Subject: Caged quadcopter for pipe inspection

Hello,

Our university laboratory inspects drained culverts and process pipes. We need a small caged quadcopter that can also drive on wheels, so that it can save its battery where the floor is passable. It has to map the pipe and send pictures to a base station. We expect to need twenty a year.

It must fly in pipes of 350 mm bore and drive in pipes of 500 mm and more, at about 0.2 m/s, over joints with a 3 mm step. Please keep it under 850 g ready to fly. It should hover for at least 3.5 minutes and carry 50 g of extra instruments. The pipes are dark, dry and somewhat dusty, with air up to 30 °C.

People will grab it and it will hit walls: allow for 100 N on the top or the sides of the cage. It will also be set down badly, so assume a 100 mm drop onto one wheel. We need a stop on the craft that kills every drive whatever the software is doing, and a radio kill for the rotors.

Two things are fixed. We own the stereo cameras: 108 x 24.5 x 12.5 mm, 55 g, with two M3 threads 50 mm apart in the back and a USB-C socket. We also own the packs and chargers: four-cell lithium-polymer, 14.8 V, 1,100 mAh, 66 x 26 x 35 mm, 125 g, with XT60 plugs.

We are aiming at 1,500 euros a craft for parts and making, without camera and pack. Your workshop, as I understand it, does general small-series work: machining, sheet metal, welding, several kinds of printing and electronics assembly, with outside suppliers for castings, mouldings, composites and coatings.

Regards,
Pipe inspection group

The designer's answer:

**What the pipe and the drop ask for**

The 350 mm bore sets the size. The 500 mm bore sets how low and how wide the wheels must reach. At an estimated 720 g, plus 50 g of instruments, the craft weighs 7.6 N. The structural cases are 100 N on the cage and a drop onto one wheel. For the drop I take 126 N, about 18 times the weight without instruments, until a test replaces it.

**Rotors that fit the bore**

Four 90 mm propellers stand 109 mm apart, each in a ring of 95 mm bore and 5 mm wall. With 127 mm propellers, the same gaps and walls put the rings 146 mm apart and make them 348 mm across the diagonal. That leaves nothing for a cage in a 350 mm pipe.

The motors hang under the frame and push. The deck above stays free for tray, camera and battery, and the rings sit low enough to carry the wheels. With the propellers on top, the tray would have to hang where the wheels leave little height. The price is that tray and battery shade the inner part of the discs.

Each motor gives 4.1 N at full thrust, 16.4 N in all, or 2.2 times the loaded weight. Hover takes about 200 W. At an estimated 23,000 rpm that is at most 50 / 2,409 = 0.021 N m a rotor, against 0.025 rated. Two ball bearings in each bought motor carry the shaft. Thrust bends a 9 x 3 mm frame arm by 4.1 x 53 / 13.5 = 16 MPa.

**A fixed cage of short rods**

A cage turning freely around the craft would keep the wheels off the floor, so the cage is fixed. Its 19 nodes lie on a sphere of 145 mm radius, joined by 48 bought carbon rods of 3 mm. The 4.66 m of rod weighs 51 g.

The longest free span is 110 mm. Treated as pinned at the socket mouths, a rod with 100 N at its middle sees 100 x 110 / 4 / 2.65 = 1,040 MPa, of about 1,500. A 2.5 mm rod would see about 1,790 MPa and break. So would a 3 mm rod of twice the span.

The nodes are sintered from nylon powder, because their sockets point in up to six directions and need neither tools nor supports. At twenty craft a year, a 4,000 euro mould would add 200 euros to each craft in the first year. That rules out moulding for every plastic piece that we make.

The four rim nodes at the sides have a ramp each, pointing ahead at the front and back at the rear. In a 500 mm pipe, with the nose down, such a node is only about 1 mm from the wall, and a 3 mm joint would strike it before the skid lifts it. The ramp starts 1.2 mm from the wall and climbs 3.1 mm over 6 mm. Square to the sloping wall that is 2.7 mm, less 0.3 mm for the dip of the nose, so the tip stands 1.2 + 2.7 - 0.3 = 3.6 mm off and slides up the joint. The ramps come in two mirrored kinds, which need no tools either.

The rim is bonded through the guard. The dome stands on it on six feet, each held by one M2 screw, so it lifts off for service.

**One guard for rings, wheels and skids**

The guard joins the four rings, the wheel cradles and the corner blocks for the rim rods. It is printed in PETG filament with its flat top face on the bed. The layers run round the rings, and cradles and blocks rise from that face without supports. A piece of about 214 x 220 mm would take a large share of a powder bed, so filament serves the price.

Six turned aluminium posts, 16 mm long, tie the guard to the frame. Four of them stand on the end webs to keep the rings centred on the rotors in a knock.

**Wheels that don't land on their gearmotors**

Four driven wheels would add about 36 g and compete with the rings for the corners. Two 32 mm wheels at the sides steer by their difference in speed. Four spring-wire skids, 4 mm above the floor and ramped at 23 degrees, catch the nose or the tail.

Climbing a 3 mm step takes 7.6 x 9.3 / 2 = 35 N mm a wheel. The 150:1 gearmotors give 40 rated and 120 peak. At 150 rpm the craft does 0.25 m/s.

With the wheel directly on the gearmotor's 3 mm shaft, 7.3 mm out from the gearbox's boss, the drop would give 126 x 7.3 / 2.65 = 347 MPa, too much for that shaft. So the wheel has its own stainless hub, running in a bronze bush in a milled aluminium cap. The cap is screwed to the guard's cradle. Its 13 x 3 mm arm sees 126 x 17 / 19.5 = 110 MPa, of 240. The gearmotor hangs on its shaft with a little room all round, steadied by foam tape, and only supplies torque.

**A deck that is also the heat sink**

The frame is 3 mm aluminium 6061-T6, laser cut, then drilled and tapped. Carbon laminate would be lighter, but aluminium takes threads directly and carries away the computer's 4 W through a gap pad and a turned block. I estimate the computer at 35 K above still air.

The tray, camera bracket, lamp holder and wheels are nylon powder prints too. The camera stands over a small flat lidar at the nose, with a lamp on each side, and no rod crosses the lidar's 60 x 45 degree field. Motors, gearmotors, speed and flight controllers, computer and sensors are bought. One board of our own makes 5 V and 6 V and drives the wheels.

**Power, stop and leads**

The pack feeds a 60 A fuse, an 80 A solid-state switch and the speed controller. One pole of the toggle on the tail holds that switch on, and the other keeps the wheel drivers awake. The radio kill channel opens the power switch by its own lead.

Phase wires run under the arms. The leads to our own board pass through slots in the guard's webs to sockets on its underside. No lead crosses a moving joint.

**Building and opening it**

The rim is bonded round the guard, rod and node in turn, and the skids and wheels follow. The deck is built and wired on the bench, then screwed to the guard. Our board goes on from below. The dome is bonded in a jig with radial slides and lowered on. The battery slides in from the side, and the propellers go on last, from below. For service the dome comes off first, then the deck, once its leads are unplugged from our board and from the flow sensor under it, and the floor lamp's two leads are released from the plug that they share with the head lamps.

**Check against the brief**

- Flying in 350 mm: met on size. Seen along the pipe, everything lies within a 296 mm circle, which leaves 27 mm all round. Steady flight that close to the wall is to be tested.
- Driving in 500 mm: met on clearance. Standing level, the skids are 2.7 mm from the wall and the cage about 4 mm. When it tips, the skids touch first, with only about 1 mm left at the cage.
- 0.2 m/s: 0.25 m/s without load; to be tested under load.
- 3 mm joints: to be tested. Torque suffices, but from a standstill the tyres need a friction of about 0.72; a slippery joint needs a run-up or a hop. Whether that will do is still to be asked of the laboratory; if not, the wheels must be larger. In a 500 mm pipe, with the nose down, the ramps on the side nodes clear the joint's edge by 3.6 - 3 = 0.6 mm and lift the cage over it, a thin margin that has yet to be set against the tolerances of the printed parts.
- Mass under 850 g: met at an estimated 720 g.
- Hover for 3.5 minutes: 200 W for 4.1 minutes uses 13.7 of the pack's 16.3 Wh. To be tested, because of the shaded discs.
- 50 g of instruments: met, with 2.2 times the loaded weight in thrust.
- 100 N on the cage: the rods hold; the whole is to be tested. A knock on the rim may close a ring by an estimated 2.1 mm, against a tip gap of 2.5 mm. Under a lasting load on the crown, the guard may start to creep beside the side web at about 120 N, a thin margin. The 0.4 mm left at the tips must also cover the ring's print tolerance; if either margin fails, the rings or side webs must be thicker.
- 100 mm drop on one wheel: to be tested; the cap holds at the assumed 126 N. Its two screws then pull 126 x 17 / 4.3 / 2 = 250 N each on their inserts in the guard, whose hold must be proved before release.
- Dust and 30 °C: to be tested. The gearboxes are open, and the computer would reach about 65 °C. If dust wears the gears, they need a cover, which isn't in the model yet.
- Stops: met by the circuit, independently of the controllers.
- Mapping and pictures: camera, lidar, three lamps and a computer with Wi-Fi are on board; mapping in the dark and the radio's range in a pipe are to be tested.
- Camera and pack: met; both fit as they are. The bracket's two holes for the camera's M3 screws are 50 mm apart, and the pack stands 2.5 mm behind the tray's wall.
- 1,500 euros: not costed; a priced parts list has to come first. Printing without moulds, a single frame plate, cut rods and standard bought drives serve it.

design.py (build123d, millimetres) builds the pieces and their assembly, and ends with product, the parts list, where each made piece names the folder of its shop programs. Its other words: bodies: what moves as one, the first standing still; joins: how the copies of a body hold; joints: a tree, each at 0 in the pose drawn; couples: gears, screws, belts and cables; rolls: how it runs on the floor; cables: drawn only; order: each copy with the way it comes from, and how far; show: about six seconds of the product at work; along: threaded on before the wire is fixed; in_place: wound, tied or threaded where it sits; carries: the load of its use; yearly: how many are made in a year; spec: the ratings, loads, sizes and flows of such a product; drives: what moves each axis; tools: tool points with their payload; balances: it walks, flies, swims or balances; unit: two parts of one bought reducer or screw; tolerances: datums, sizes and fits that matter, by piece. Part 1 of 2:

FILE: design.py
"""Caged pipe inspection quadcopter that flies and drives: four pusher rotors in a ring guard, two driven wheels and a dome of rods.

The camera looks along -y, the craft's left is +x.
"""
from functools import cache
from math import atan2, cos, degrees, hypot, pi, radians, sin, sqrt, tan

from build123d import *


SIDES = (1, -1)
CORNERS = ((1, -1), (1, 1), (-1, 1), (-1, -1))  # front left, rear left, rear right, front right
CLEAR_M2, CLEAR_M3 = 2.4, 3.4
INSERT_LENGTH, INSERT_HOLE = 4, 4.6

# Dome: the nodes lie on one sphere, in three rings of six and a crown
DOME_R, DOME_Z = 145, 48
RIM_Z, MIDDLE_Z, UPPER_Z = 17.5, 91.5, 158.5
RINGS = {"Rim": (RIM_Z, -90), "Middle": (MIDDLE_Z, -60), "Upper": (UPPER_Z, -90), "Crown": (DOME_Z + DOME_R, 0)}  # height, first node's bearing
RODS = {"Rim rod": [("Rim", 0, "Rim", 1)], "Lower rod": [("Rim", 0, "Middle", 0), ("Rim", 1, "Middle", 0)],
        "Belt rod": [("Middle", 0, "Middle", 1)], "Upper rod": [("Middle", 0, "Upper", 0), ("Middle", 0, "Upper", 1)],
        "Collar rod": [("Upper", 0, "Upper", 1)], "Crown rod": [("Upper", 0, "Crown", 0)]}  # the rods of one sixth
ROD_D, ROD_SETBACK, ROD_DENSITY = 3, 6.5, 1.55
SOCKET_D, SOCKET_BORE, SOCKET_REACH, SOCKET_FLOOR, SOCKET_TAPER = 6, 3.4, 16, 6, 7
NODE_TIP_D, NODE_NECK_D, WEB_T = 5.4, 5, 2.4
WEB_REACH = {"Rim": 13, "Middle": 11, "Upper": 8.5, "Crown": 10}
SPLIT_Z, SOLE_T, SOLE_R, SOLE_REACH, SOLE_DROP = 3.2, 2, 4.4, 8, 2.5  # the dome stands on the rim's nodes by six screwed feet
FOOT_SCREW_AT, FOOT_SCREW_Z, FOOT_BOSS_H, SPIGOT_D, SPIGOT_H = 6.5, -0.3, 5.2, 6, 1
RAMP_L, RAMP_FOOT, RAMP_TIP = 7, -1.1, 2  # the ramp that lifts a side node over a 3 mm joint: its reach, and the heights of its underside

# Guard
ROTOR_OFFSET = 54.5
ROTORS = [(sx * ROTOR_OFFSET, sy * ROTOR_OFFSET) for sx, sy in CORNERS]
GUARD_Z, GUARD_T, RING_BORE, RING_WALL = 20, 10, 95, 5
RING_R = RING_BORE / 2 + RING_WALL
WEB_EDGE, WELL_HALF = 85, 24
SLOT_FROM, SIDE_SLOT_TO, END_SLOT_TO, SLOT_W = 33, 70, 76, 16
BOSS_X, BOSS_DROP, BOSS_R, BOSS_BLEND, FOOT_FROM = 91, 6, 9, 6, 86.5
BOSS_Y = ROTOR_OFFSET + RING_R
SLEEVE_X, SLEEVE = 59, ((0, 3.3, 11.5), (6, 1.5, 7.5), (10, 0.3, 2.5))  # along the face, standing out, height above the rod
GUARD_RODS, GLUE_WINDOW = (0, 2, 3, 5), 25  # the rim rods that run through the corner blocks
CRADLE_FROM, CRADLE_STEP, CRADLE_DROP, CHEEK_HALF = 64, 76, 10, 13.5
CAP_SCREW_X, CAP_SCREW_Y, CAP_T, CAP_INSERT = 80.7, 9.8, 3, 6
MOTOR_GAP, TAPE_X, TAPE_W, TAPE_T = 0.4, 79, 6, 2  # the gearmotor hangs on its shaft, clear of cradle and cap, and foam tape steadies it
POST_AT, END_POST_X, END_POST_Y = 28.5, 9, 80.5
POST_D, POST_CHAMFER, POST_FLANGE_D, POST_FLANGE_T, COLLAR_H, WASHER_T = 5.5, 0.3, 7.5, 1, 1.5, 0.5
SIDE_POSTS = [(sx * POST_AT, 0) for sx in SIDES]
END_POSTS = [(sx * END_POST_X, sy * END_POST_Y) for sx, sy in CORNERS]  # they keep the rings centred on the rotors in a knock
POSTS = SIDE_POSTS + END_POSTS
LAMP_Y, LAMP_Z, LAMP_STEM_D, LAMP_STEM_IN = -97.5, 26, 4, 6
LAMP_FLANGE_D, LAMP_D, LAMP_DROP = 10, 7, 5

# Wheels and skids
WHEEL_D, WHEEL_W, WHEEL_X, TYRE_T, TYRE_STRETCH = 32, 6, 99, 1, 0.8
LIP_W, LIP_H, SEAT_RIBS, SEAT_RIB_H = 0.9, 1, 18, 0.4  # the groove that keys the tyre
AXLE_Z, GEARBOX_X = WHEEL_D / 2, 94
ARM_W, ARM_BLEND, EYE_T, EYE_GAP, LEDGE_L, LEDGE_GAP, LEAD_IN = 13, 3.5, 4, 0.3, 1.5, 0.1, 0.3  # the cap's arm and eye, which carry the wheel
BUSH_D, BUSH_BORE, BUSH_LENGTH, BUSH_PRESS = 8, 6, 6, 0.03
HUB_D, HUB_HEAD, HUB_BORE, JOURNAL_LENGTH, JOURNAL_PLAY, END_PLAY, SET_SCREW_LENGTH = 9, 3.7, 3.02, 5.5, 0.04, 0.1, 6
EYE_X = GEARBOX_X + EYE_GAP
HUB_X = EYE_X + BUSH_LENGTH + END_PLAY
WINDOW_R, WINDOW_W, WINDOW_ARC, WINDOW_FIRST = 9.5, 6, 52, 95
N20_W, N20_H, N20_BOX, N20_LENGTH, N20_SHAFT_D, N20_FLAT, N20_RATIO = 12, 10, 9, 24, 3, 1, 150
CAP_Z = AXLE_Z - N20_H / 2 - MOTOR_GAP
EYE_AT = (EYE_X - CAP_SCREW_X, 0, AXLE_Z - CAP_Z + CAP_T)  # in the cap: the axle at the eye's inner face
FLAT_TURN = Rot(0, 0, WINDOW_FIRST + 90)  # the shaft's flat and the set screw face the lowest spoke
ENCODER_T, ENCODER_TOP, SH_T, SH_TONGUE, SH_PROUD = 1.2, 13, 2.9, (6.4, 1.9, 3), 2  # JST SH, six ways
ENCODER_SOCKET = Pos(0, ENCODER_TOP, -N20_LENGTH - ENCODER_T - SH_T / 2) * Rot(-90, 0, 0)
BOARD_T, BOARD_TIP, BOARD_DIAGONAL = 1.6, 33, 39  # wheel board
BOARD_Z = GUARD_Z - BOARD_T
BOARD_SCREWS = [(0, sy * POST_AT) for sy in SIDES]
BOARD_HOLES = SIDE_POSTS + BOARD_SCREWS
BOARD_CABLE_HOLE, BOARD_CABLE_AT = 6, (13, -15)
BOARD_PLUGS = {"battery": (7.5, 18.5, 90, "PH"), "enable": (-5.5, 19.5, 90, "SH"), "left wheel": (17, 7.5, 0, "SH"), "right wheel": (-17, -7.5, 180, "SH"),
               "computer": (-15, 10.5, 180, "PH"), "lamps": (-7, -19, 270, "GH")}  # sockets on its underside, the bearing of their mouths, and their series
JST = {"PH": (2, 4.4, 2.7), "GH": (1.25, 2.5, 2.1), "SH": (1, 2.6, 1.5)}  # pitch, and the mouth ahead of the socket's middle and under the board
SKID_WIRE, SKID_BEND_R, SKID_SPAN, SKID_IN = 2, 5, 40, 7
SKID_LIFT, SKID_RAMP, SKID_SPLAY = 4, 23, 6.5
SKID_X = ROTOR_OFFSET + sqrt((RING_R - RING_WALL / 2) ** 2 - (SKID_SPAN / 2) ** 2)
SKID_HOLES = [(sx * SKID_X, sy * ROTOR_OFFSET + s * SKID_SPAN / 2) for sx, sy in CORNERS for s in SIDES]

# Frame
FRAME_Z, FRAME_T = 46, 3
DECK_Z = FRAME_Z + FRAME_T
BAR_W, TIE_W, SPINE_W, LUG_R, FRAME_BLEND = 9, 4, 24, 4, 1
NOSE_Y, NOSE_SOLID, REAR_TIE_Y, BRACE_Y = -2 * ROTOR_OFFSET, -86, 60, 35
MOTOR_PCD, PAD_D, LOBE_D, PAD_HOLE = 12, 13, 5.4, 6
MOTOR_HOLES = [(x + MOTOR_PCD / 2 * u, y + MOTOR_PCD / 2 * v) for x, y in ROTORS for u, v in ((1, 0), (0, 1), (-1, 0), (0, -1))]
STACK_PITCH = 30.5  # the standard flight-stack square
STACK = [(sx * STACK_PITCH / 2, sy * STACK_PITCH / 2) for sx, sy in CORNERS]
TAIL_W, TAIL_Y, TAIL_TIP_W, TAIL_TIP_Y, CENTRE_HOLE = 34, 103, 12, 122, 18
SOCKET_AT, SOCKET_SCREWS, SWITCH_AT = (0, 98), 22, (0, 116)  # plug and stop switch stand behind the rings, the switch just inside the cage

# Rotors
BELL_D, MOTOR_H, SHAFT_LENGTH, STATOR_D = 27.3, 14, 12, 22
SHROUD_D, SHROUD_T, SPOKES, SPOKE_W = 23, 1, 8, 2.2
STATOR_FROM, STATOR_H, TEETH, POLES, AIR_GAP = 6, 4, 12, 14, 0.2
BEARING_AT = (1.2, 7.5)
PROP_D, PROP_HUB_D, PROP_HUB_H = 90, 11, 5
BLADE = ((4.5, 5.5, 30, 1.6), (12, 9, 28, 1.3), (22, 12, 22, 1.1), (33, 11, 17, 0.9), (41, 7, 14, 0.7), (PROP_D / 2 - 0.1, 3, 13, 0.5))  # radius, chord, angle, thickness

# Tray
TRAY_Z, TRAY_T, TRAY_HALF, TRAY_FRONT, TRAY_CHAMFER = 60, 4, 30.5, -58, 5
RAIL_T, RAIL_H, CHEEK_T = 2, 7, 3.5
WALL_Y, WALL_T, WALL_H = 30, 3, 35.5
GUSSET_FOOT, GUSSET_TOP, GUSSET_BAR = 7, 33, 4
WALL_SLOT_X, WALL_SLOT_Z, WALL_SLOT_LENGTH, WALL_SLOT_H, GROOVE_W = 16, 15, 26, 3, 4
BOX_W, BOX_D, BOX_Z, BOX_H, BOX_T = 27.5, 27.5, 33.5, 9, 1
COUNTERBORE_D, COUNTERBORE_H, PAYLOAD_HOLE = 9.4, 2, 3
PAYLOAD_HOLES = [(sx * x, y) for sx in SIDES for x, y in ((20, 10), (STACK_PITCH / 2, -5), (STACK_PITCH / 2, -5 - STACK_PITCH))]
EAR_Y, EAR_D = -42, 6
LEGS, LEG_W = [(sx * 27, -ROTOR_OFFSET + 0.5) for sx in SIDES], 7.5
GUARD_POST, TRAY_POST = FRAME_Z - GUARD_Z - GUARD_T, TRAY_Z - DECK_Z

# Camera and lidar
CAMERA_W, CAMERA_H, CAMERA_D, CAMERA_R, CAMERA_RIM = 108, 24.5, 12.5, 5, 1.5
CAMERA_Y, CAMERA_Z, CAMERA_SCREWS = -95, 70.5, 50  # the middle of its back
BRACKET_T, BRACKET_FOOT, BRACKET_TOP, BRACKET_FOOT_T = 3, 44, 60, 2
BRACKET_SCREWS = [(sx * x, NOSE_Y + x) for sx in SIDES for x in (24, 35)]  # on the nose bars
LIDAR_W, LIDAR_D, LIDAR_H, LIDAR_Y, LIDAR_SCREWS = 28, 24, 8, -96, 20  # on the frame's nose, its face level with the camera's
LIDAR_HOLES = [(sx * LIDAR_SCREWS / 2, LIDAR_Y) for sx in SIDES]
HEAD_LAMP_W, HEAD_LAMP_H, HEAD_LAMP_X, HEAD_LAMP_Y, HEAD_LAMP_Z = 24, 5, 27, -106.5, 55  # one on each side of the lidar
USB_X = -42

# Boards and battery
ESC_W, ESC_DROP, FC_W, GROMMET_LIP, GROMMET_SQUEEZE = 39, 3, 37, 1.5, 0.2
STUD_LENGTH, STUD_PROUD, NUT_M3_AF, NUT_M3_H = 25, 4.5, 5.5, 2.4
ESC_Z = FRAME_Z - ESC_DROP - BOARD_T
FC_Z = ESC_Z - NUT_M3_H - GROMMET_LIP + GROMMET_SQUEEZE - BOARD_T
COMPUTER_W, COMPUTER_D, COMPUTER_Y, COMPUTER_DROP = 65, 30, -33.6, 2
COMPUTER_HOLES = [(sx * 29, sy * 11.5) for sx, sy in CORNERS]  # the Pi Zero pattern, 58 x 23
CHIP_W, CHIP_H, CHIP_AT, HEAT_BLOCK_D, HEAT_BLOCK_H, THERMAL_PAD_T = 14, 0.9, (2, COMPUTER_Y), 19, 5, 2
BATTERY_W, BATTERY_D, BATTERY_H, BATTERY_Y = 66, 26, 35, 48.5
PAD_W, PAD_DEPTH, PAD_R, PAD_T, STRAP_W, STRAP_T = 36, 24, 3, 1.5, 16, 1
XT60_PITCH, XT60_TOP, XT60_PLUG, XT60_CUP_Z = 7.2, 12, 8, FRAME_Z - 4
SWITCH_BUSH, SWITCH_BODY, SWITCH_LUG, SWITCH_POLES, SWITCH_PITCH = 6, 8, 3, 4.6, 2.5
FUSE_W, FUSE_L, FUSE_H, FUSE_AT = 10, 12.5, 7, (5, SOCKET_AT[1] - 4)
BRANCH_W, BRANCH_L, BRANCH_AT = 2.7, 6.1, (2, FUSE_AT[1] - FUSE_L / 2, XT60_CUP_Z - FUSE_H)  # the wheel board's fuse, on the main fuse's outlet
BREAKER_W, BREAKER_D, BREAKER_Y, BREAKER_SCREWS = 33, 12.5, 70.75, 27  # the solid-state switch of the rotors' supply
BREAKER_HOLES = [(sx * BREAKER_SCREWS / 2, BREAKER_Y) for sx in SIDES]
UP = (Align.CENTER, Align.CENTER, Align.MIN)
DOWN = (Align.CENTER, Align.CENTER, Align.MAX)
FLIP = Rot(180, 0, 0)


# ---------------------------------------------------------------- dome

def node_at(ring, k):
    height, first = RINGS[ring]
    radius = sqrt(DOME_R ** 2 - (height - DOME_Z) ** 2)
    return Vector(radius * cos(radians(first + 60 * k)), radius * sin(radians(first + 60 * k)), height)


def rod_ends(kind):
    """The two nodes, as (ring, number), of each rod of a kind."""
    number = lambda ring, k: 0 if ring == "Crown" else k % 6
    return [((a, number(a, i + k)), (b, number(b, j + k))) for k in range(6) for a, i, b, j in RODS[kind]]


def rod_length(kind):
    a, b = rod_ends(kind)[0]
    return round(2 * ((node_at(*b) - node_at(*a)).length - 2 * ROD_SETBACK)) / 2


def rod_places(kind):
    return [Plane((node_at(*a) + node_at(*b)) / 2, z_dir=node_at(*b) - node_at(*a)).location for a, b in rod_ends(kind)]


def node_places(ring):
    return [Rot(0, 0, 60 * k) * Pos(node_at(ring, 0)) for k in range(1 if ring == "Crown" else 6)]


def rod(kind):
    with BuildPart() as p:
        Cylinder(ROD_D / 2, rod_length(kind))
        chamfer(p.edges().filter_by(GeomType.CIRCLE), 0.3)
    return p.part


def socket_ways(ring):
    """The way out of the dome at a ring's first node, and the ways of its sockets in turn."""
    here = node_at(ring, 0)
    others = [b if a == (ring, 0) else a for kind in RODS for a, b in rod_ends(kind) if (ring, 0) in (a, b)]
    outward = Plane((0, 0, 0), z_dir=here - Vector(0, 0, DOME_Z))
    return outward, sorted(((node_at(*o) - here).normalized() for o in others), key=lambda w: atan2(w.dot(outward.y_dir), w.dot(outward.x_dir)))


@cache
def star(ring):
    """Tapered sockets, one toward each neighbour, with webs between them."""
    outward, ways = socket_ways(ring)
    with BuildPart() as p:
        with Locations(outward):
            Sphere(NODE_TIP_D / 2)
        for way in ways:
            with BuildSketch(Plane((0, 0, 0), x_dir=way, z_dir=way.cross(outward.z_dir))):
                Polygon((0.6, 0), (SOCKET_REACH, 0), (SOCKET_REACH, SOCKET_D / 2), (SOCKET_TAPER, SOCKET_D / 2), (0.6, NODE_NECK_D / 2), align=None)
            revolve(axis=Axis((0, 0, 0), way))
        for a, b in zip(ways, ways[1:] + ways[:1]):
            if (angle := a.get_angle(b)) < 90:
                root, waist, turn = WEB_REACH[ring] + 2, WEB_REACH[ring] - 1.5, radians(angle)
                with BuildSketch(Plane((0, 0, 0), x_dir=a, z_dir=a.cross(b))):
                    with BuildLine():
                        Polyline((root * cos(turn), root * sin(turn)), (0, 0), (root, 0))
                        ThreePointArc((root, 0), (waist * cos(turn / 2), waist * sin(turn / 2)), (root * cos(turn), root * sin(turn)))
                    make_face()
                extrude(amount=WEB_T / 2, both=True)
    return p.part


def bore(way, floor=SOCKET_FLOOR):
    """The room for a rod and its glue, with a lead-in."""
    with BuildPart() as p:
        with Locations(Plane(way * SOCKET_REACH, z_dir=way)):
            Cylinder(SOCKET_BORE / 2, SOCKET_REACH - floor, align=DOWN)
            Cone(SOCKET_BORE / 2, SOCKET_BORE / 2 + 0.3, 0.3, align=DOWN)
    return p.part


def node(ring):
    bores = [bore(way) for way in socket_ways(ring)[1]]
    with BuildPart() as p:
        add(star(ring))
        add(bores, mode=Mode.SUBTRACT)
    return p.part


def sole():
    """The face on which a foot of the dome meets its rim node, in the angle between the rim's rods."""
    with BuildSketch(Plane.XY.offset(SPLIT_Z)) as plan:
        half = ((SOLE_REACH * cos(pi / 6), SOLE_REACH * sin(pi / 6)), (SOLE_R * cos(pi / 6), FOOT_SCREW_AT + SOLE_R * sin(pi / 6)))
        Polygon((0, 0), *half, *[(-x, y) for x, y in reversed(half)], align=None)
        with Locations((0, FOOT_SCREW_AT)):
            Circle(SOLE_R)
    return plan.sketch


def rim_node(ramp=0):
    """The lower half of a corner of the cage. One bore runs through, so that its rod is pushed in from outside, and epoxy fills its mouth.
    A ramp points clockwise (-1) or anticlockwise (1) round the rim, seen from above; the rod passes under its tip."""
    bores, seat = [bore(way, -RAMP_L if way.X > 0 else SOCKET_FLOOR) for way in socket_ways("Rim")[1] if way.Z < 0.01], sole()
    with BuildPart() as p:
        add(star("Rim"))
        split(bisect_by=Plane.XY.offset(SPLIT_Z), keep=Keep.BOTTOM)
        extrude(seat, amount=SPLIT_Z + SOLE_DROP, dir=(0, 0, -1))
        if ramp:
            ahead = Vector(ramp * cos(pi / 6), -sin(pi / 6), 0)
            with BuildSketch(Plane((0, 0, 0), x_dir=ahead, z_dir=ahead.cross(Vector(0, 0, 1)))):
                Polygon((0, RAMP_FOOT), (1, RAMP_FOOT), (RAMP_L, RAMP_TIP), (RAMP_L, SPLIT_Z), (0, SPLIT_Z), align=None)
            extrude(amount=SOCKET_D / 2, both=True)
        add(bores, mode=Mode.SUBTRACT)
        with Locations((0, FOOT_SCREW_AT, SPLIT_Z)):
            CounterBoreHole(CLEAR_M2 / 2, SPIGOT_D / 2 + 0.15, SPIGOT_H)
        with Locations((0, FOOT_SCREW_AT, FOOT_SCREW_Z)):
            Cylinder(2.2, SOCKET_D, align=DOWN, mode=Mode.SUBTRACT)
    return p.part


def make_dome_foot():
    """The upper half of that corner, with the two rising sockets, a spigot and the seat of an insert."""
    bores, seat = [bore(way, 0) for way in socket_ways("Rim")[1] if way.Z > 0.01], sole()
    with BuildPart() as p:
        add(star("Rim"))
        split(bisect_by=Plane.XY.offset(SPLIT_Z), keep=Keep.TOP)
        extrude(seat, amount=SOLE_T, dir=(0, 0, 1))
        with BuildSketch(Plane.YZ):
            with Locations((FOOT_SCREW_AT, SPLIT_Z - SPIGOT_H)):
                radius, top = SPIGOT_D / 2, SPIGOT_H + FOOT_BOSS_H
                Polygon((0, 0), (radius - 0.3, 0), (radius, 0.3), (radius, top - 1), (radius - 1, top), (0, top), align=None)
        revolve(axis=Axis((0, FOOT_SCREW_AT, 0), (0, 0, 1)))
        add(bores, mode=Mode.SUBTRACT)
        with Locations((0, FOOT_SCREW_AT, SPLIT_Z - SPIGOT_H)):
            Cylinder(1.5, INSERT_HOLE + 0.5, align=UP, mode=Mode.SUBTRACT)
    return p.part


def make_rim_node(): return rim_node()
def make_clockwise_ramp_node(): return rim_node(-1)
def make_anticlockwise_ramp_node(): return rim_node(1)
def make_rim_rod(): return rod("Rim rod")
def make_lower_rod(): return rod("Lower rod")
def make_belt_rod(): return rod("Belt rod")
def make_upper_rod(): return rod("Upper rod")
def make_collar_rod(): return rod("Collar rod")
def make_crown_rod(): return rod("Crown rod")
def make_middle_node(): return node("Middle")
def make_upper_node(): return node("Upper")
def make_crown_node(): return node("Crown")


# ---------------------------------------------------------------- guard and wheels

def sleeve():
    """The blended sleeve where a rim rod enters the front left corner block; z = 0 is the rings' underside."""
    start, way = node_at("Rim", 0) - Vector(0, 0, GUARD_Z), (node_at("Rim", 1) - node_at("Rim", 0)).normalized()
    out, mouth = way.cross(Vector(0, 0, 1)), Vector(SLEEVE_X, -BOSS_Y, start.Z)
    with BuildPart() as p:
        for along, proud, rise in SLEEVE:
            with BuildSketch(Plane(mouth + Vector(along, 0, 0), x_dir=out, z_dir=-way)):
                with BuildLine():
                    Polyline((-0.1, rise), (-1.5, rise), (-1.5, 0.2 - SOCKET_D / 2), (proud * 0.55, 0.2 - SOCKET_D / 2))
                    Spline((proud * 0.55, 0.2 - SOCKET_D / 2), (proud, 0), (proud * 0.4, rise * 0.4), (-0.1, rise))
                make_face()
        loft()
    return p.part


def make_guard():
    """Four rings joined by slotted webs; z = 0 is the rings' underside."""
    blend = sleeve()
    motor_top = AXLE_Z + N20_H / 2 - GUARD_Z
    cheek_drop = GUARD_Z - CAP_Z
    with BuildPart() as p:
        with BuildSketch() as plan:
            with Locations(*ROTORS):
                Circle(RING_R)
            Rectangle(2 * WEB_EDGE, 2 * WEB_EDGE)
            with GridLocations(BOSS_X + ROTOR_OFFSET, BOSS_Y + ROTOR_OFFSET, 2, 2):
                Rectangle(BOSS_X - ROTOR_OFFSET, BOSS_Y - ROTOR_OFFSET)
            corners = [v for v in plan.vertices() if abs(abs(v.X) - BOSS_X) < 0.01]
            fillet([v for v in corners if abs(abs(v.Y) - BOSS_Y) < 0.01], BOSS_R)
            fillet([v for v in plan.vertices() if abs(abs(v.X) - BOSS_X) < 0.01 and ROTOR_OFFSET < abs(v.Y) < BOSS_Y - BOSS_R - 1], BOSS_BLEND)
            fillet([v for v in plan.vertices() if min(abs(v.X), abs(v.Y)) < CHEEK_HALF], 3)
        extrude(amount=GUARD_T)
        with BuildSketch() as feet:
            with GridLocations(BOSS_X + ROTOR_OFFSET, BOSS_Y + FOOT_FROM, 2, 2):
                Rectangle(BOSS_X - ROTOR_OFFSET, BOSS_Y - FOOT_FROM)
            fillet([v for v in feet.vertices() if abs(v.X) + abs(v.Y) > BOSS_X + BOSS_Y - 1], BOSS_R)
        extrude(amount=-BOSS_DROP)
        for turn in (0, 180):
            add(blend.rotate(Axis.Z, turn))
            add(blend.mirror(Plane.YZ).rotate(Axis.Z, turn))
        # Cradles of the gearmotors
        for side in SIDES:
            with Locations((side * (CRADLE_FROM + CRADLE_STEP) / 2, 0, 0)):
                Box(CRADLE_STEP - CRADLE_FROM, 2 * CHEEK_HALF, CRADLE_DROP, align=DOWN)
            with Locations((side * (CRADLE_STEP + WEB_EDGE) / 2, 0, 0)):
                Box(WEB_EDGE - CRADLE_STEP, 2 * CHEEK_HALF, cheek_drop, align=DOWN)
        with Locations(*ROTORS):
            Cylinder(RING_BORE / 2, 4 * GUARD_T, mode=Mode.SUBTRACT)
        # The well in the middle and the slots in the webs
        with BuildSketch():
            Rectangle(2 * WELL_HALF, 2 * WELL_HALF)
            with GridLocations(SLOT_FROM + SIDE_SLOT_TO, 0, 2, 1):
                Rectangle(SIDE_SLOT_TO - SLOT_FROM, SLOT_W)
            with GridLocations(0, SLOT_FROM + END_SLOT_TO, 1, 2):
                Rectangle(SLOT_W, END_SLOT_TO - SLOT_FROM)
            with Locations(*ROTORS):
                Circle(RING_R, mode=Mode.SUBTRACT)
        extrude(amount=GUARD_T, mode=Mode.SUBTRACT)
        for side in SIDES:
            tail = GEARBOX_X - N20_LENGTH
            with Locations((side * (tail + GEARBOX_X) / 2, 0, motor_top + MOTOR_GAP)):
                Box(N20_LENGTH, N20_W + 0.4, 2 * GUARD_T, align=DOWN, mode=Mode.SUBTRACT)  # room for an N20 gearmotor, 12 x 10
            with Locations((side * TAPE_X, 0, motor_top)):
                Box(TAPE_W + 1, TAPE_W + 1, TAPE_T, align=UP, mode=Mode.SUBTRACT)  # for its foam tape
            with Locations((side * (CRADLE_FROM - 0.5 + tail) / 2, 0, 0)):
                Box(tail - CRADLE_FROM + 0.5, N20_W + 0.4, 4 * GUARD_T, mode=Mode.SUBTRACT)  # room for its encoder
            with Locations((side * (tail - ENCODER_T / 2), 0, 0)):
                Box(ENCODER_T + 1, N20_W + 2, 4 * GUARD_T, mode=Mode.SUBTRACT)  # the encoder's board stays free as the motor floats
            with Locations(*[(side * CAP_SCREW_X, s * CAP_SCREW_Y, -cheek_drop) for s in SIDES]):
                Cylinder(2, CAP_INSERT + 1, align=UP, mode=Mode.SUBTRACT)
        with Locations(*BOARD_SCREWS):
            Cylinder(2, INSERT_HOLE + 1, align=UP, mode=Mode.SUBTRACT)
        with Locations(*SKID_HOLES):
            Cylinder(SKID_WIRE / 2 + 0.15, SKID_IN, align=UP, mode=Mode.SUBTRACT)
            Cone(SKID_WIRE / 2 + 0.45, SKID_WIRE / 2 + 0.15, 0.3, align=UP, mode=Mode.SUBTRACT)
        with Locations(*POSTS):
            Cylinder(CLEAR_M3 / 2, GUARD_T, align=UP, mode=Mode.SUBTRACT)
        with Locations(Plane((0, -WEB_EDGE, LAMP_Z - GUARD_Z), z_dir=(0, 1, 0))):
            Cylinder(LAMP_STEM_D / 2 + 0.2, LAMP_STEM_IN, align=UP, mode=Mode.SUBTRACT)
            Cylinder(1.1, WEB_EDGE - END_SLOT_TO + 1, align=UP, mode=Mode.SUBTRACT)
        for k in GUARD_RODS:
            with Locations(Pos(0, 0, -GUARD_Z) * rod_places("Rim rod")[k]):
                Cylinder(SOCKET_BORE / 2, rod_length("Rim rod"), mode=Mode.SUBTRACT)
        # Where a rod grazes its ring's bore, the window takes the glue
        for k, (x, y) in zip(GUARD_RODS, ROTORS):
            centre, start, way = Vector(x, y, RIM_Z), node_at("Rim", k), (node_at("Rim", k + 1) - node_at("Rim", k)).normalized()
            nearest = start + way * (centre - start).dot(way)
            inward, sill, eave = (centre - nearest).normalized(), SOCKET_BORE / 2 + 0.05, SOCKET_BORE / 3
            with BuildSketch(Plane(nearest - Vector(0, 0, GUARD_Z), x_dir=inward, z_dir=inward.cross(Vector(0, 0, 1)))):
                Polygon((-eave, -eave), (RING_WALL, -RING_WALL - 2 * eave), (RING_WALL, sill), (0, sill), align=None)
            extrude(amount=GLUE_WINDOW / 2, both=True, mode=Mode.SUBTRACT)
    return p.part


def make_motor_cap():
    """A strap across the cradle's cheeks, with an arm under the gearbox and an eye for the wheel's bush, so that a landing passes the gearmotor by; +x is outward."""
    eye, _, axle = EYE_AT
    back = CRADLE_STEP - CAP_SCREW_X  # the cradle's step squares it
    with BuildPart() as p:
        with BuildSketch() as plan:
            with Locations((back, 0)):
                Rectangle(WEB_EDGE - CRADLE_STEP, 2 * CHEEK_HALF, align=(Align.MIN, Align.CENTER))
                fillet(plan.vertices(), 1)
                Rectangle(eye + EYE_T - back, ARM_W, align=(Align.MIN, Align.CENTER))
            fillet([v for v in plan.vertices() if 0 < v.X < eye and abs(v.Y) < ARM_W / 2 + 0.01], ARM_BLEND)
            with GridLocations(0, 2 * CAP_SCREW_Y, 1, 2):
                Circle(CLEAR_M3 / 2, mode=Mode.SUBTRACT)
        extrude(amount=CAP_T)
        # The gearbox's front plate stops on this ledge, which takes the motor's torque
        with Locations((eye - LEDGE_L / 2, 0, CAP_T)):
            Box(LEDGE_L, ARM_W, MOTOR_GAP - LEDGE_GAP, align=UP)
        with BuildSketch(Plane.YZ.offset(eye)):
            Rectangle(ARM_W, axle, align=(Align.CENTER, Align.MIN))
            with Locations((0, axle)):
                Circle(ARM_W / 2)
                Circle(BUSH_D / 2, mode=Mode.SUBTRACT)
        extrude(amount=EYE_T)
        with Locations(Plane((eye + EYE_T, 0, axle), z_dir=(1, 0, 0))):
            Cone(BUSH_D / 2, BUSH_D / 2 + LEAD_IN, LEAD_IN, align=DOWN, mode=Mode.SUBTRACT)
    return p.part


def make_wheel_bush():
    with BuildPart() as p:
        add(bush(BUSH_D + BUSH_PRESS, BUSH_BORE, BUSH_LENGTH))
        chamfer(p.edges().filter_by(GeomType.CIRCLE), LEAD_IN)
    return p.part


def make_wheel_hub():
    """The wheel's own axle: a journal that runs in the cap's bush, and a head inside the wheel; z runs outward from the shoulder."""
    with BuildPart() as p:
        Cylinder(HUB_D / 2, HUB_HEAD, align=UP)
        Cylinder((BUSH_BORE - JOURNAL_PLAY) / 2, JOURNAL_LENGTH, align=DOWN)
        Hole(HUB_BORE / 2)  # for the N20's shaft, 3 with a flat at 2.5
        rims = p.edges().filter_by(GeomType.CIRCLE).group_by(Axis.Z)
        chamfer(rims[0] + rims[-1], LEAD_IN)
        with Locations(Plane((0, 0, HUB_HEAD / 2), z_dir=(0, 1, 0))):
            Cylinder(1, HUB_D, align=UP, mode=Mode.SUBTRACT)  # M2, for the set screw
    return p.part


def make_motor_tape():
    with BuildPart() as p:
        Box(TAPE_W, TAPE_W, TAPE_T, align=UP)
    return p.part


def make_wheel():
    """z runs outward along the axle from the wheel's inner face; y is up."""
    rim, shoulder = WHEEL_D / 2 - TYRE_T, HUB_X - WHEEL_X
    with BuildPart() as p:
        with BuildSketch():
            Circle(rim)
            for k in range(3):
                with BuildLine(mode=Mode.PRIVATE) as middle:
                    CenterArc((0, 0), WINDOW_R, WINDOW_FIRST - WINDOW_ARC / 2 + 120 * k, WINDOW_ARC)
                SlotArc(middle.line.edge(), WINDOW_W, mode=Mode.SUBTRACT)
        extrude(amount=WHEEL_W)
        # The tyre's rib lies between two lips, and beds over the cross ribs on the groove's floor
        with BuildSketch(Plane.XY.offset(LIP_W)):
            Circle(rim + 1)
            Circle(rim - LIP_H, mode=Mode.SUBTRACT)
            with PolarLocations(rim - LIP_H, SEAT_RIBS):
                Rectangle(2 * SEAT_RIB_H, 1, mode=Mode.SUBTRACT)
        extrude(amount=WHEEL_W - 2 * LIP_W, mode=Mode.SUBTRACT)
        Hole(N20_SHAFT_D / 2 + 0.1)
        # The hub's head is bonded at the floor of a pocket, into whose mouth the bush reaches
        Cylinder(HUB_D / 2 + 0.1, shoulder + HUB_HEAD, align=UP, mode=Mode.SUBTRACT)
        Cone(HUB_D / 2 + 0.1 + LEAD_IN, HUB_D / 2 + 0.1, LEAD_IN, align=UP, mode=Mode.SUBTRACT)
        with Locations(FLAT_TURN * Pos(0, 0, shoulder + HUB_HEAD / 2) * Rot(-90, 0, 0)):
            Cylinder(CLEAR_M2 / 2 - 0.1, rim, align=UP, mode=Mode.SUBTRACT)  # the M2 set screw goes in through a spoke, and pins the wheel to the hub
    return p.part


def make_tyre():
    """A tread with a rib inside; the bore is drawn as it is before it is stretched on."""
    bore_r = WHEEL_D / 2 - TYRE_T - TYRE_STRETCH / 2
    with BuildPart() as p:
        Cylinder(WHEEL_D / 2, WHEEL_W, align=UP)
        fillet(p.edges().filter_by(GeomType.CIRCLE), 0.6)
        Hole(bore_r - LIP_H)
        with Locations((0, 0, 0), (0, 0, WHEEL_W - LIP_W)):
            Cylinder(bore_r, LIP_W, align=UP, mode=Mode.SUBTRACT)
    return p.part


def skid_corners():
    """The corners of a skid's centre line; the origin is on the ring's underside between its legs, and +x is outward."""
    half = SKID_SPAN / 2
    drop = half * tan(radians(SKID_RAMP))
    slant = hypot(drop, SKID_SPLAY)
    rounding = SKID_BEND_R * (hypot(half, slant) / half - 1) * drop / slant
    tip = SKID_LIFT + SKID_WIRE / 2 - rounding - GUARD_Z
    return [Vector(0, -half, SKID_IN), Vector(0, -half, tip + drop), Vector(SKID_SPLAY, 0, tip), Vector(0, half, tip + drop), Vector(0, half, SKID_IN)]


def make_skid():
    """A runner of spring wire, ramped both ways and splayed out to the wheel's track."""
    corners = skid_corners()
    with BuildPart() as p:
        with BuildLine():
            here = corners[0]
            for before, corner, after in zip(corners, corners[1:], corners[2:]):
                coming, going = (corner - before).normalized(), (after - corner).normalized()
                setback = SKID_BEND_R * tan(radians(coming.get_angle(going)) / 2)
                Line(here, corner - coming * setback)
                here = corner + going * setback
                TangentArc(corner - coming * setback, here, tangent=coming)
            Line(here, corners[-1])
        with BuildSketch(Plane(corners[0])):
            Circle(SKID_WIRE / 2)
        sweep()
        chamfer(p.edges().filter_by(GeomType.CIRCLE).group_by(Axis.Z)[-1], 0.3)
    return p.part


def make_lamp_holder():
    """A flanged barrel for a 3 mm LED that lights the floor, on a hollow stem; the origin is on the stem's axis."""
    with BuildPart() as p:
        with Locations((0, 0, LAMP_STEM_D / 2 + 0.2)):
            Cylinder(LAMP_FLANGE_D / 2, 1.2, align=DOWN)
            Cylinder(LAMP_D / 2, LAMP_DROP + LAMP_STEM_D / 2, align=DOWN)
        with Locations(Plane((0, 0, 0), z_dir=(0, 1, 0))):
            Cylinder(LAMP_STEM_D / 2, -LAMP_Y - WEB_EDGE + LAMP_STEM_IN, align=UP)
            Cylinder(1.05, -LAMP_Y, align=UP, mode=Mode.SUBTRACT)
        with Locations((0, 0, 1.2)):
            Cylinder(2.05, 2 * LAMP_DROP, align=DOWN, mode=Mode.SUBTRACT)
    return p.part


def make_down_lamp():
    with BuildPart() as p:
        Cylinder(1.5, 5, align=DOWN)
        fillet(p.edges().sort_by(Axis.Z)[0], 1.4)
        Cylinder(1.9, 1, align=DOWN)
    return p.part


def make_gearbox():
    """The N20's open gearbox: three plates, two pillars and the idler gears; the shaft runs along +z from its face."""
    with BuildPart() as p:
        with Locations((0, 0, 0), (0, 0, -4.2), (0, 0, 0.8 - N20_BOX)):
            Box(N20_W, N20_H, 0.8, align=DOWN)
        with Locations((4.6, 3.6, 0), (-4.6, -3.6, 0)):
            Cylinder(1.1, N20_BOX, align=DOWN)
        with Locations((-3.7, 2.6, 0), (3.7, -2.6, 0)):
            Cylinder(0.5, N20_BOX, align=DOWN)
            with Locations((0, 0, -2.9), (0, 0, -5.4), (0, 0, -6.9)):
                Cylinder(2.2, 0.9, align=DOWN)
        Cylinder(2, 0.7, align=UP)
        Cylinder(N20_SHAFT_D / 2 + 0.03, 4 * N20_BOX, mode=Mode.SUBTRACT)
    return p.part


def make_gearmotor_can():
    with BuildPart() as p:
        with BuildSketch(Plane.XY.offset(-N20_BOX)):
            Circle(N20_W / 2)
            Rectangle(N20_W, N20_H, mode=Mode.INTERSECT)
        extrude(amount=N20_BOX - N20_LENGTH)
        with Locations((0, 0, -N20_BOX - 1)):
            Cylinder(4, N20_LENGTH - N20_BOX - 2.5, align=DOWN, mode=Mode.SUBTRACT)
        Cylinder(0.53, 4 * N20_LENGTH, mode=Mode.SUBTRACT)
    return p.part


def make_gearmotor_encoder():
    """The Hall board on the motor's tail; its six-pin JST SH socket opens upward, at the top of the guard."""
    with BuildPart() as p:
        with Locations((0, ENCODER_TOP, -N20_LENGTH)):
            Box(N20_W, ENCODER_TOP + N20_H / 2, ENCODER_T, align=(Align.CENTER, Align.MAX, Align.MAX))
        with Locations(ENCODER_SOCKET):
            Box(8, SH_T, 4.3, align=DOWN)
            Box(*SH_TONGUE, align=DOWN, mode=Mode.SUBTRACT)
        with Locations((3, -3, -N20_LENGTH - ENCODER_T), (-3, -3, -N20_LENGTH - ENCODER_T)):
            Box(2.5, 2, 0.9, align=DOWN)
        Cylinder(1.5, 4 * N20_LENGTH, mode=Mode.SUBTRACT)
    return p.part


def make_encoder_plug():
    """Its tongue points to -z."""
    width, thickness, depth = SH_TONGUE
    with BuildPart() as p:
        Box(width + 0.6, SH_T - 0.1, SH_PROUD, align=UP)
        Box(width + 0.04, thickness + 0.04, depth - 0.1, align=DOWN)
    return p.part


def make_gearmotor_rotor():
    """Shaft, pinion, armature and the encoder's magnet."""
    with BuildPart() as p:
        for top, diameter, length in ((-5.6, 1, 23), (-5.6, 2.4, 2.2), (-N20_BOX - 1.5, 7.4, 11.5), (-N20_LENGTH - 2.6, 8, 2)):
            with Locations((0, 0, top)):
                Cylinder(diameter / 2, length, align=DOWN)
    return p.part


def make_gearmotor_shaft():
    with BuildPart() as p:
        with Locations((0, 0, -5)):
            Cylinder(N20_SHAFT_D / 2, 15, align=UP)
        chamfer(p.edges().sort_by(Axis.Z)[-1], 0.3)
        with Locations((0, 0, -0.9)):
            Cylinder(3.6, 1.6, align=DOWN)
        with Locations((0, N20_FLAT, 1.5)):
            Box(4, 2, 10, align=(Align.CENTER, Align.MIN, Align.MIN), mode=Mode.SUBTRACT)
    return p.part


def board_outline():
    waist = BOARD_DIAGONAL - BOARD_TIP
    quarter = ((BOARD_TIP, -waist), (BOARD_TIP, waist))
    return [(x * c - y * s, x * s + y * c) for c, s in ((1, 0), (0, 1), (-1, 0), (0, -1)) for x, y in quarter]


def make_wheel_board():
    with BuildPart() as p:
        with BuildSketch():
            Polygon(*board_outline(), align=None)
            with Locations(*BOARD_HOLES):
                Circle(1.6, mode=Mode.SUBTRACT)
            with Locations(BOARD_CABLE_AT):
                Circle(BOARD_CABLE_HOLE / 2, mode=Mode.SUBTRACT)
        extrude(amount=BOARD_T)
    return p.part


# ---------------------------------------------------------------- frame and rotors

def frame_blank():
    """The frame's outline and windows, as the laser cuts them."""
    with BuildSketch() as plan:
        for side in SIDES:
            front, rear = (side * ROTOR_OFFSET, -ROTOR_OFFSET), (side * ROTOR_OFFSET, ROTOR_OFFSET)
            for a, b in (((0, 0), front), ((0, 0), rear), ((0, NOSE_Y), front), ((0, BRACE_Y), rear)):
                with Locations((Vector(a) + Vector(b)) / 2):
                    Rectangle((Vector(b) - Vector(a)).length, BAR_W, rotation=degrees(atan2(b[1] - a[1], b[0] - a[0])))
        tip = NOSE_Y - BAR_W / sqrt(2)
        Polygon((0, tip), (NOSE_SOLID - tip, NOSE_SOLID), (tip - NOSE_SOLID, NOSE_SOLID), align=None)
        fillet(plan.vertices().sort_by(Axis.Y)[0], 10)
        with Locations((0, -ROTOR_OFFSET), (0, REAR_TIE_Y)):
            Rectangle(2 * ROTOR_OFFSET, TIE_W)
        with Locations((0, (REAR_TIE_Y - ROTOR_OFFSET) / 2)):
            Rectangle(SPINE_W, REAR_TIE_Y + ROTOR_OFFSET)
        with Locations((0, -END_POST_Y - LUG_R)):
            RectangleRounded(2 * (END_POST_X + LUG_R), 4 * LUG_R, LUG_R)
        half = ((TAIL_W / 2, REAR_TIE_Y), (TAIL_W / 2, TAIL_Y), (TAIL_TIP_W / 2, TAIL_TIP_Y))
        Polygon(*half, *[(-x, y) for x, y in reversed(half)], align=None)
        fillet([v for v in plan.vertices() if v.Y > TAIL_Y - 1], LUG_R)
        RectangleRounded(POST_AT * sqrt(2) + 2 * LUG_R, POST_AT * sqrt(2) + 2 * LUG_R, LUG_R, rotation=45)
        with Locations(*LEGS):
            Circle(LUG_R + 0.5)
        with Locations(*ROTORS):
            Circle(PAD_D / 2)
        with Locations(*MOTOR_HOLES):
            Circle(LOBE_D / 2)
        offset(amount=FRAME_BLEND)
        offset(amount=-FRAME_BLEND)
        with Locations(*ROTORS):
            Circle(PAD_HOLE / 2, mode=Mode.SUBTRACT)
        Circle(CENTRE_HOLE / 2, mode=Mode.SUBTRACT)
        with Locations((0, BATTERY_Y)), GridLocations(0, BATTERY_D + FRAME_T, 1, 2):
            RectangleRounded(STRAP_W + 2, FRAME_T, 0.9, mode=Mode.SUBTRACT)
        with Locations(SOCKET_AT):
            RectangleRounded(16.2, 8.6, 0.9, mode=Mode.SUBTRACT)  # for a panel XT60
        with Locations(SWITCH_AT):
            Circle(2.6, mode=Mode.SUBTRACT)
    return plan.sketch


SOCKET_HOLES = [(SOCKET_AT[0] + s * SOCKET_SCREWS / 2, SOCKET_AT[1]) for s in SIDES]
FRAME_HOLES = {CLEAR_M2: MOTOR_HOLES + LIDAR_HOLES, CLEAR_M3: POSTS + LEGS + [CHIP_AT]}
FRAME_TAPS = {3: STACK + BRACKET_SCREWS, 2: SOCKET_HOLES + BREAKER_HOLES}


def make_frame():
    with BuildPart() as p:
        extrude(frame_blank(), amount=FRAME_T, dir=(0, 0, 1))
        for diameter, places in (*FRAME_HOLES.items(), *FRAME_TAPS.items()):
            with Locations(*places):
                Hole(diameter / 2)
    return p.part


def post(diameter, length):
    """A round pillar, tapped M3 right through."""
    with BuildPart() as p:
        Cylinder(diameter / 2, length, align=UP)
        Hole(1.5)
        chamfer(p.edges().filter_by(GeomType.CIRCLE), POST_CHAMFER)
    return p.part


def make_guard_post():
    """Its flange spreads the screw's force on the guard."""
    with BuildPart() as p:
        Cylinder(POST_D / 2, GUARD_POST, align=UP)
        Cylinder(POST_FLANGE_D / 2, POST_FLANGE_T, align=UP)
        Hole(1.5)
        rims = p.edges().filter_by(GeomType.CIRCLE).group_by(Axis.Z)
        chamfer(rims[0] + rims[-1], POST_CHAMFER)
    return p.part


def make_tray_post(): return post(POST_D, TRAY_POST)
def make_heat_block(): return post(HEAT_BLOCK_D, HEAT_BLOCK_H)  # it leads the processor's 4 W into the frame


def make_motor_base():
    """The outrunner's parts: z = 0 is its mounting face, the shaft points to +z."""
    with BuildPart() as p:
        with BuildSketch():
            Circle(5.2)
            SlotOverall(MOTOR_PCD + 4.6, 4.6)
            SlotOverall(MOTOR_PCD + 4.6, 4.6, rotation=90)
            with PolarLocations(MOTOR_PCD / 2, 4):
                Circle(1, mode=Mode.SUBTRACT)
        extrude(amount=3)
        with BuildSketch(Plane.XY.offset(3)):  # the spoked shroud over the winding
            Circle(SHROUD_D / 2)
            Circle(SHROUD_D / 2 - 1.5, mode=Mode.SUBTRACT)
            with PolarLocations(SHROUD_D / 4, SPOKES, 180 / SPOKES):
                Rectangle(SHROUD_D / 2 - 1, SPOKE_W)
            Circle(5.2)
            with PolarLocations(MOTOR_PCD / 2, 4):
                Circle(1.1, mode=Mode.SUBTRACT)
        extrude(amount=SHROUD_T)
        Cylinder(4.25, BEARING_AT[1] + 3, align=UP)
        Hole(3.1)
        Cylinder(3.5, BEARING_AT[0] + 3, align=UP, mode=Mode.SUBTRACT)
        with Locations((0, 0, BEARING_AT[1])):
            Cylinder(3.5, 3, align=UP, mode=Mode.SUBTRACT)
    return p.part


def make_motor_stator():
    with BuildPart() as p:
        with BuildSketch(Plane.XY.offset(STATOR_FROM)):
            Circle(STATOR_D / 2)
            Circle(STATOR_D / 2 - 0.8, mode=Mode.SUBTRACT)
            with PolarLocations(STATOR_D / 2, TEETH, 180 / TEETH):
                Rectangle(3, 1.3, mode=Mode.SUBTRACT)
            with PolarLocations(7.8, TEETH):
                Rectangle(5.4, 1.5)
            Circle(5.5)
            Circle(4.25, mode=Mode.SUBTRACT)
        extrude(amount=STATOR_H)
    return p.part


def make_motor_winding():
    with BuildPart() as p:
        with BuildSketch(Plane.XY.offset(STATOR_FROM - 1.5)):
            with PolarLocations(0, TEETH):
                Polygon((5.8, -1.3), (9.8, -2.2), (9.8, 2.2), (5.8, 1.3), align=None)
        extrude(amount=STATOR_H + 3)
        with BuildSketch(Plane.XY.offset(STATOR_FROM - 1.3)):
            Circle(6.3)
            Circle(5, mode=Mode.SUBTRACT)
        extrude(amount=1)
        with Locations((0, 0, STATOR_FROM)), PolarLocations(7.8, TEETH):
            Box(5.4, 1.5, STATOR_H, align=UP, mode=Mode.SUBTRACT)
    return p.part


def make_motor_bell():
    inside = BELL_D / 2 - 0.7
    with BuildPart() as p:
        with BuildSketch(Plane.XZ):
            Polygon((inside, 5.3), (BELL_D / 2, 5.3), (BELL_D / 2, 11), (inside - 0.2, 12.1), (PROP_HUB_D / 2, MOTOR_H), (1.5, MOTOR_H), (1.5, BEARING_AT[1] + 3),
                    (2.15, BEARING_AT[1] + 3), (2.15, 12.2), (9.5, 12), (inside, 10.8), align=None)
        revolve(axis=Axis.Z)
        with Locations((0, 0, 11)), PolarLocations(9, 6):
            Cylinder(2.7, 4, align=UP, mode=Mode.SUBTRACT)
    return p.part


def make_motor_magnets():
    """Fourteen arc magnets in their comb."""
    with BuildPart() as p:
        with BuildSketch(Plane.XY.offset(STATOR_FROM)):
            Circle(BELL_D / 2 - 0.7)
            Circle(STATOR_D / 2 + AIR_GAP, mode=Mode.SUBTRACT)
        extrude(amount=STATOR_H + 0.4)
        with Locations((0, 0, STATOR_FROM)), PolarLocations(12, POLES):
            Box(3, 1, STATOR_H, align=UP, mode=Mode.SUBTRACT)
    return p.part


def make_motor_shaft():
    with BuildPart() as p:
        with Locations((0, 0, MOTOR_H)):
            Cylinder(2.5, SHAFT_LENGTH, align=UP)  # M5 propeller thread
            chamfer(p.edges().sort_by(Axis.Z)[-1], 0.4)
            Cylinder(1.5, MOTOR_H - 0.1, align=DOWN)
        with BuildSketch(Plane.XY.offset(BEARING_AT[0])):
            Circle(2)
            Circle(1.15, mode=Mode.SUBTRACT)
        extrude(amount=-0.65, mode=Mode.SUBTRACT)
    return p.part


def bush(outer, inner, height):
    with BuildPart() as p:
        Cylinder(outer / 2, height, align=UP)
        Hole(inner / 2)
    return p.part


def make_bearing_outer(): return bush(7, 4.4, 3)  # 683ZZ
def make_bearing_inner(): return bush(4.3, 3, 3)


def make_motor_clip():
    with BuildPart() as p:
        add(bush(6, 2.3, 0.6))
        with Locations((2, 0, 0)):
            Box(4, 1.9, 2, mode=Mode.SUBTRACT)
    return p.part


def make_anticlockwise_propeller():
    """Three blades; z is up, and z = 0 the face on the nut."""
    with BuildPart() as blade:
        for radius, chord, angle, thickness in BLADE:
            with BuildSketch(Plane((radius, 0, PROP_HUB_H / 2 - radius / 40), x_dir=(0, 1, 0), z_dir=(1, 0, 0))):
                Ellipse(chord / 2, thickness / 2, rotation=angle)
        loft()
    with BuildPart() as p:
        Cylinder(PROP_HUB_D / 2, PROP_HUB_H, align=UP)
        with PolarLocations(0, 3):
            add(blade.part)
        Cylinder(2.55, PROP_HUB_H, align=UP, mode=Mode.SUBTRACT)
    return p.part

def make_clockwise_propeller():
    with BuildPart() as p:
        add(mirror(make_anticlockwise_propeller(), Plane.XZ, mode=Mode.PRIVATE))
    return p.part


# ---------------------------------------------------------------- tray, camera and lidar

def make_tray():
    """The payload tray with its back wall and the receiver's box; z = 0 is its underside."""
    rail, back = TRAY_HALF + RAIL_T, WALL_Y + WALL_T
    with BuildPart() as p:
        with BuildSketch() as plan:
            with Locations((0, (TRAY_FRONT + back) / 2)):
                Rectangle(2 * rail, back - TRAY_FRONT)
            chamfer(plan.vertices().group_by(Axis.Y)[0], TRAY_CHAMFER)
        extrude(amount=RAIL_H)
        with BuildSketch(Plane.XY.offset(RAIL_H)):
            with Locations(*[(s * (rail + 1), EAR_Y) for s in SIDES]):
                Circle(EAR_D / 2)
        extrude(amount=-2)
        with Locations((0, 0, TRAY_T)):
            Box(2 * TRAY_HALF, 4 * -TRAY_FRONT, RAIL_H, align=UP, mode=Mode.SUBTRACT)
        with Locations((0, WALL_Y + WALL_T / 2, 0)):
            Box(2 * rail, WALL_T, WALL_H, align=UP)
        # Open gussets
        for x in (TRAY_HALF, -TRAY_HALF - CHEEK_T):
            with BuildSketch(Plane.YZ.offset(x)):
                Polygon((0, 0), (back, 0), (back, WALL_H), (WALL_Y, WALL_H), (WALL_Y, GUSSET_TOP), (GUSSET_FOOT, RAIL_H), (0, RAIL_H), align=None)
                upright, foot = WALL_Y - GUSSET_BAR, GUSSET_FOOT + GUSSET_BAR
                with BuildSketch(mode=Mode.PRIVATE) as window:
                    Polygon((foot, RAIL_H), (upright, RAIL_H), (upright, RAIL_H + (upright - foot) * (GUSSET_TOP - RAIL_H) / (WALL_Y - GUSSET_FOOT)), align=None)
                    fillet(window.vertices().sort_by_distance((upright, RAIL_H, 0))[0], 2)
                add(window.sketch, mode=Mode.SUBTRACT)
            extrude(amount=CHEEK_T)
        with Locations((0, WALL_Y, WALL_SLOT_Z)), GridLocations(2 * WALL_SLOT_X, 0, 2, 1):
            Box(WALL_SLOT_LENGTH, 2 * WALL_T, WALL_SLOT_H, mode=Mode.SUBTRACT)
        with Locations((0, WALL_Y, TRAY_T)):
            Box(GROOVE_W, WALL_T, BOX_Z - TRAY_T, align=UP, mode=Mode.SUBTRACT)
        # The open box, with a gap like an upside-down T for a plug in its back
        with Locations((0, WALL_Y + BOX_T / 2 - BOX_D / 2, BOX_Z)):
            Box(BOX_W, BOX_D, BOX_H, align=UP)
            with Locations((0, 0, BOX_T)):
                Box(BOX_W - 2 * BOX_T, BOX_D - 2 * BOX_T, BOX_H, align=UP, mode=Mode.SUBTRACT)
        with Locations((0, WALL_Y, WALL_H)):
            Box(16, 2 * BOX_T, 3, align=UP, mode=Mode.SUBTRACT)
            Box(3.5, 2 * BOX_T, 5, align=UP, mode=Mode.SUBTRACT)
        # Front legs, and bosses for the computer
        with BuildSketch():
            with Locations(*LEGS):
                RectangleRounded(LEG_W, LEG_W, 2, rotation=45)
        extrude(amount=DECK_Z - TRAY_Z)
        with Locations(*[(x, y, DECK_Z - TRAY_Z) for x, y in LEGS]):
            Cylinder(2, INSERT_HOLE + 1.5, align=UP, mode=Mode.SUBTRACT)
        with Locations((0, COMPUTER_Y, -COMPUTER_DROP)), Locations(*COMPUTER_HOLES):
            Cylinder(3.2, COMPUTER_DROP, align=UP)
            Cylinder(1.5, INSERT_HOLE, align=UP, mode=Mode.SUBTRACT)
        with Locations(*STACK):  # collars that find the posts
            Cylinder(POST_D / 2 + 1.5, COLLAR_H, align=DOWN)
            Cone(POST_D / 2 + 0.5, POST_D / 2 + 0.15, COLLAR_H, align=DOWN, mode=Mode.SUBTRACT)
        with Locations((0, 0, TRAY_T)):
            with Locations(*STACK):
                CounterBoreHole(CLEAR_M3 / 2, COUNTERBORE_D / 2, COUNTERBORE_H, TRAY_T)
            with Locations(*PAYLOAD_HOLES):
                Cylinder(PAYLOAD_HOLE / 2, TRAY_T, align=DOWN, mode=Mode.SUBTRACT)
        with Locations(*[(s * (rail + 1.6), EAR_Y, RAIL_H) for s in SIDES]):
            Cylinder(1.1, 2, align=DOWN, mode=Mode.SUBTRACT)
    return p.part


def make_camera_bracket():
    """An upright for the camera that straddles the lidar, with a foot on each nose bar and a wing for each head lamp; z = 0 is its underside."""
    height, lamp, gate, screw_at = CAMERA_Z - DECK_Z, HEAD_LAMP_Z - DECK_Z, LIDAR_W / 2 + 0.5, BRACKET_SCREWS[1]
    with BuildPart() as p:
        with BuildSketch() as plan:
            Polygon((gate, CAMERA_Y - 1.5), (BRACKET_FOOT / 2, CAMERA_Y - 1.5), (screw_at[0] + 6, screw_at[1]), (screw_at[0], screw_at[1] + 6), (gate, CAMERA_Y + 14), align=None)
            fillet(plan.vertices().sort_by(Axis.X)[2:], 3)
            with Locations(*BRACKET_SCREWS[:2]):
                Circle(CLEAR_M3 / 2, mode=Mode.SUBTRACT)
        extrude(amount=BRACKET_FOOT_T)
        with BuildSketch(Plane.XZ.offset(-CAMERA_Y)) as upright:
            Polygon((gate, 0), (BRACKET_FOOT / 2, 0), (BRACKET_FOOT / 2, LIDAR_H), (BRACKET_TOP / 2, height - 6), (BRACKET_TOP / 2, height + 6), (0, height + 6),
                    (0, LIDAR_H + 0.5), (gate, LIDAR_H + 0.5), align=None)
            fillet(upright.vertices().sort_by_distance((BRACKET_TOP, 2 * height, 0))[0], 4)
            with Locations((CAMERA_SCREWS / 2, height)):
                Circle(CLEAR_M3 / 2, mode=Mode.SUBTRACT)
            with Locations((0, height - 3)):
                SlotOverall(24, 10, mode=Mode.SUBTRACT)
        extrude(amount=-BRACKET_T)
        with BuildSketch(Plane.YZ.offset(gate + 1.5)):
            Polygon((CAMERA_Y + BRACKET_T, BRACKET_FOOT_T), (CAMERA_Y + 13, BRACKET_FOOT_T), (CAMERA_Y + BRACKET_T, height), align=None)
        extrude(amount=2.5)
        # The lamp's wing
        with BuildSketch(Plane.XY.offset(lamp)):
            tip, root = HEAD_LAMP_X + HEAD_LAMP_W / 2, BRACKET_FOOT / 2 - 2
            Polygon((gate, HEAD_LAMP_Y), (tip, HEAD_LAMP_Y), (tip, HEAD_LAMP_Y + 2), (root, HEAD_LAMP_Y + 4), (root, CAMERA_Y), (gate, CAMERA_Y), align=None)
        extrude(amount=HEAD_LAMP_H / 2, both=True)
        with Locations(Plane((HEAD_LAMP_X, HEAD_LAMP_Y, lamp), z_dir=(0, 1, 0))):
            Cylinder(1.2, 5, align=UP, mode=Mode.SUBTRACT)
        mirror(about=Plane.YZ)
    return p.part


def make_camera():
    """z = 0 is its back, it looks along +z, and y is up."""
    with BuildPart() as p:
        with BuildSketch():
            RectangleRounded(CAMERA_W, CAMERA_H, CAMERA_R)
        extrude(amount=CAMERA_D)
        chamfer(p.edges().group_by(Axis.Z)[0], 1.5)
        fillet(p.edges().group_by(Axis.Z)[-1], 0.6)
        with BuildSketch(Plane.XY.offset(CAMERA_D)):
            RectangleRounded(CAMERA_W - 2 * CAMERA_RIM, CAMERA_H - 2 * CAMERA_RIM, CAMERA_R - CAMERA_RIM)
        extrude(amount=-1, mode=Mode.SUBTRACT)
        with Locations((0, 0, CAMERA_D - 1)), GridLocations(64, 0, 2, 1):
            Cone(4, 6.5, 3, align=DOWN, mode=Mode.SUBTRACT)  # the two fisheye lenses
        with GridLocations(CAMERA_SCREWS, 0, 2, 1):
            Cylinder(1.5, 4.5, align=UP, mode=Mode.SUBTRACT)
        with Locations((USB_X, 0, 0)):
            Box(8.6, 2.8, 6, align=UP, mode=Mode.SUBTRACT)  # USB-C socket
    return p.part


def make_camera_glass():
    with BuildPart() as p:
        with BuildSketch(Plane.XY.offset(CAMERA_D)):
            RectangleRounded(CAMERA_W - 2 * CAMERA_RIM, CAMERA_H - 2 * CAMERA_RIM, CAMERA_R - CAMERA_RIM)
        extrude(amount=-1)
    return p.part


def make_usb_plug():
    """Its tongue points to -z."""
    with BuildPart() as p:
        with BuildSketch():
            RectangleRounded(11.5, 5.6, 2)
        extrude(amount=9)
        Box(8.64, 2.84, 5.8, align=DOWN)
    return p.part


def make_lidar():
    """A flat case with lens and emitter in its front edge, which faces -y, and the socket at the back; z = 0 is its underside."""
    with BuildPart() as p:
        with BuildSketch():
            RectangleRounded(LIDAR_W, LIDAR_D, 2)
        extrude(amount=LIDAR_H)
        chamfer(p.edges().group_by(Axis.Z)[-1], 0.5)
        with Locations(Plane((0, -LIDAR_D / 2, LIDAR_H / 2), x_dir=(1, 0, 0), z_dir=(0, -1, 0))):
            with Locations((4, 0)):
                Cone(1.8, 2.8, 1, align=DOWN, mode=Mode.SUBTRACT)
            with Locations((-4, 0)):
                Box(4, 4, 0.6, align=DOWN, mode=Mode.SUBTRACT)
        with Locations((0, LIDAR_D / 2, LIDAR_H / 2)):
            Box(7, 4, 3.5)
        with GridLocations(LIDAR_SCREWS, 0, 2, 1):
            Cylinder(1, 4.5, align=UP, mode=Mode.SUBTRACT)
    return p.part


# ---------------------------------------------------------------- bought electrics

def module(width, depth, thickness, parts, holes=(), hole=0):
    """A bought board on z = 0, with its parts as (x, y, width, depth, height); a negative height hangs underneath."""
    with BuildPart() as p:
        with BuildSketch():
            RectangleRounded(width, depth, min(3, depth / 4))
            for at in holes:
                with Locations(at):
                    Circle(hole / 2, mode=Mode.SUBTRACT)
        extrude(amount=thickness)
        for x, y, w, d, h in parts:
            with Locations((x, y, thickness if h > 0 else 0)):
                Box(w, d, abs(h), align=UP if h > 0 else DOWN)
    return p.part


def make_speed_controller():
    switches = [(sx * x, sy * y, 3.3, 3.3, 1) for sx, sy in CORNERS for x in (8, 12.5) for y in (2.2, 6.2, 10.2)]
    return module(ESC_W, ESC_W, BOARD_T, [*switches, (16, 0, 4.5, 10, -3), (0, 0, 14, 14, -1)], STACK, 3.2)


def make_flight_controller():
    """Its USB-C socket faces the nose, down the free lane between guard and frame."""
    sockets = [(15.5, 0, 4.5, 14, -3), (-15.5, 0, 4.5, 12, -3), (0, -14.5, 9, 7.5, -3)]
    return module(FC_W, FC_W, BOARD_T, [*sockets, (0, 0, 10, 10, 1.4), (9, 0, 3, 3, 1), (0, 0, 6, 5, -1.5)], STACK, 4)
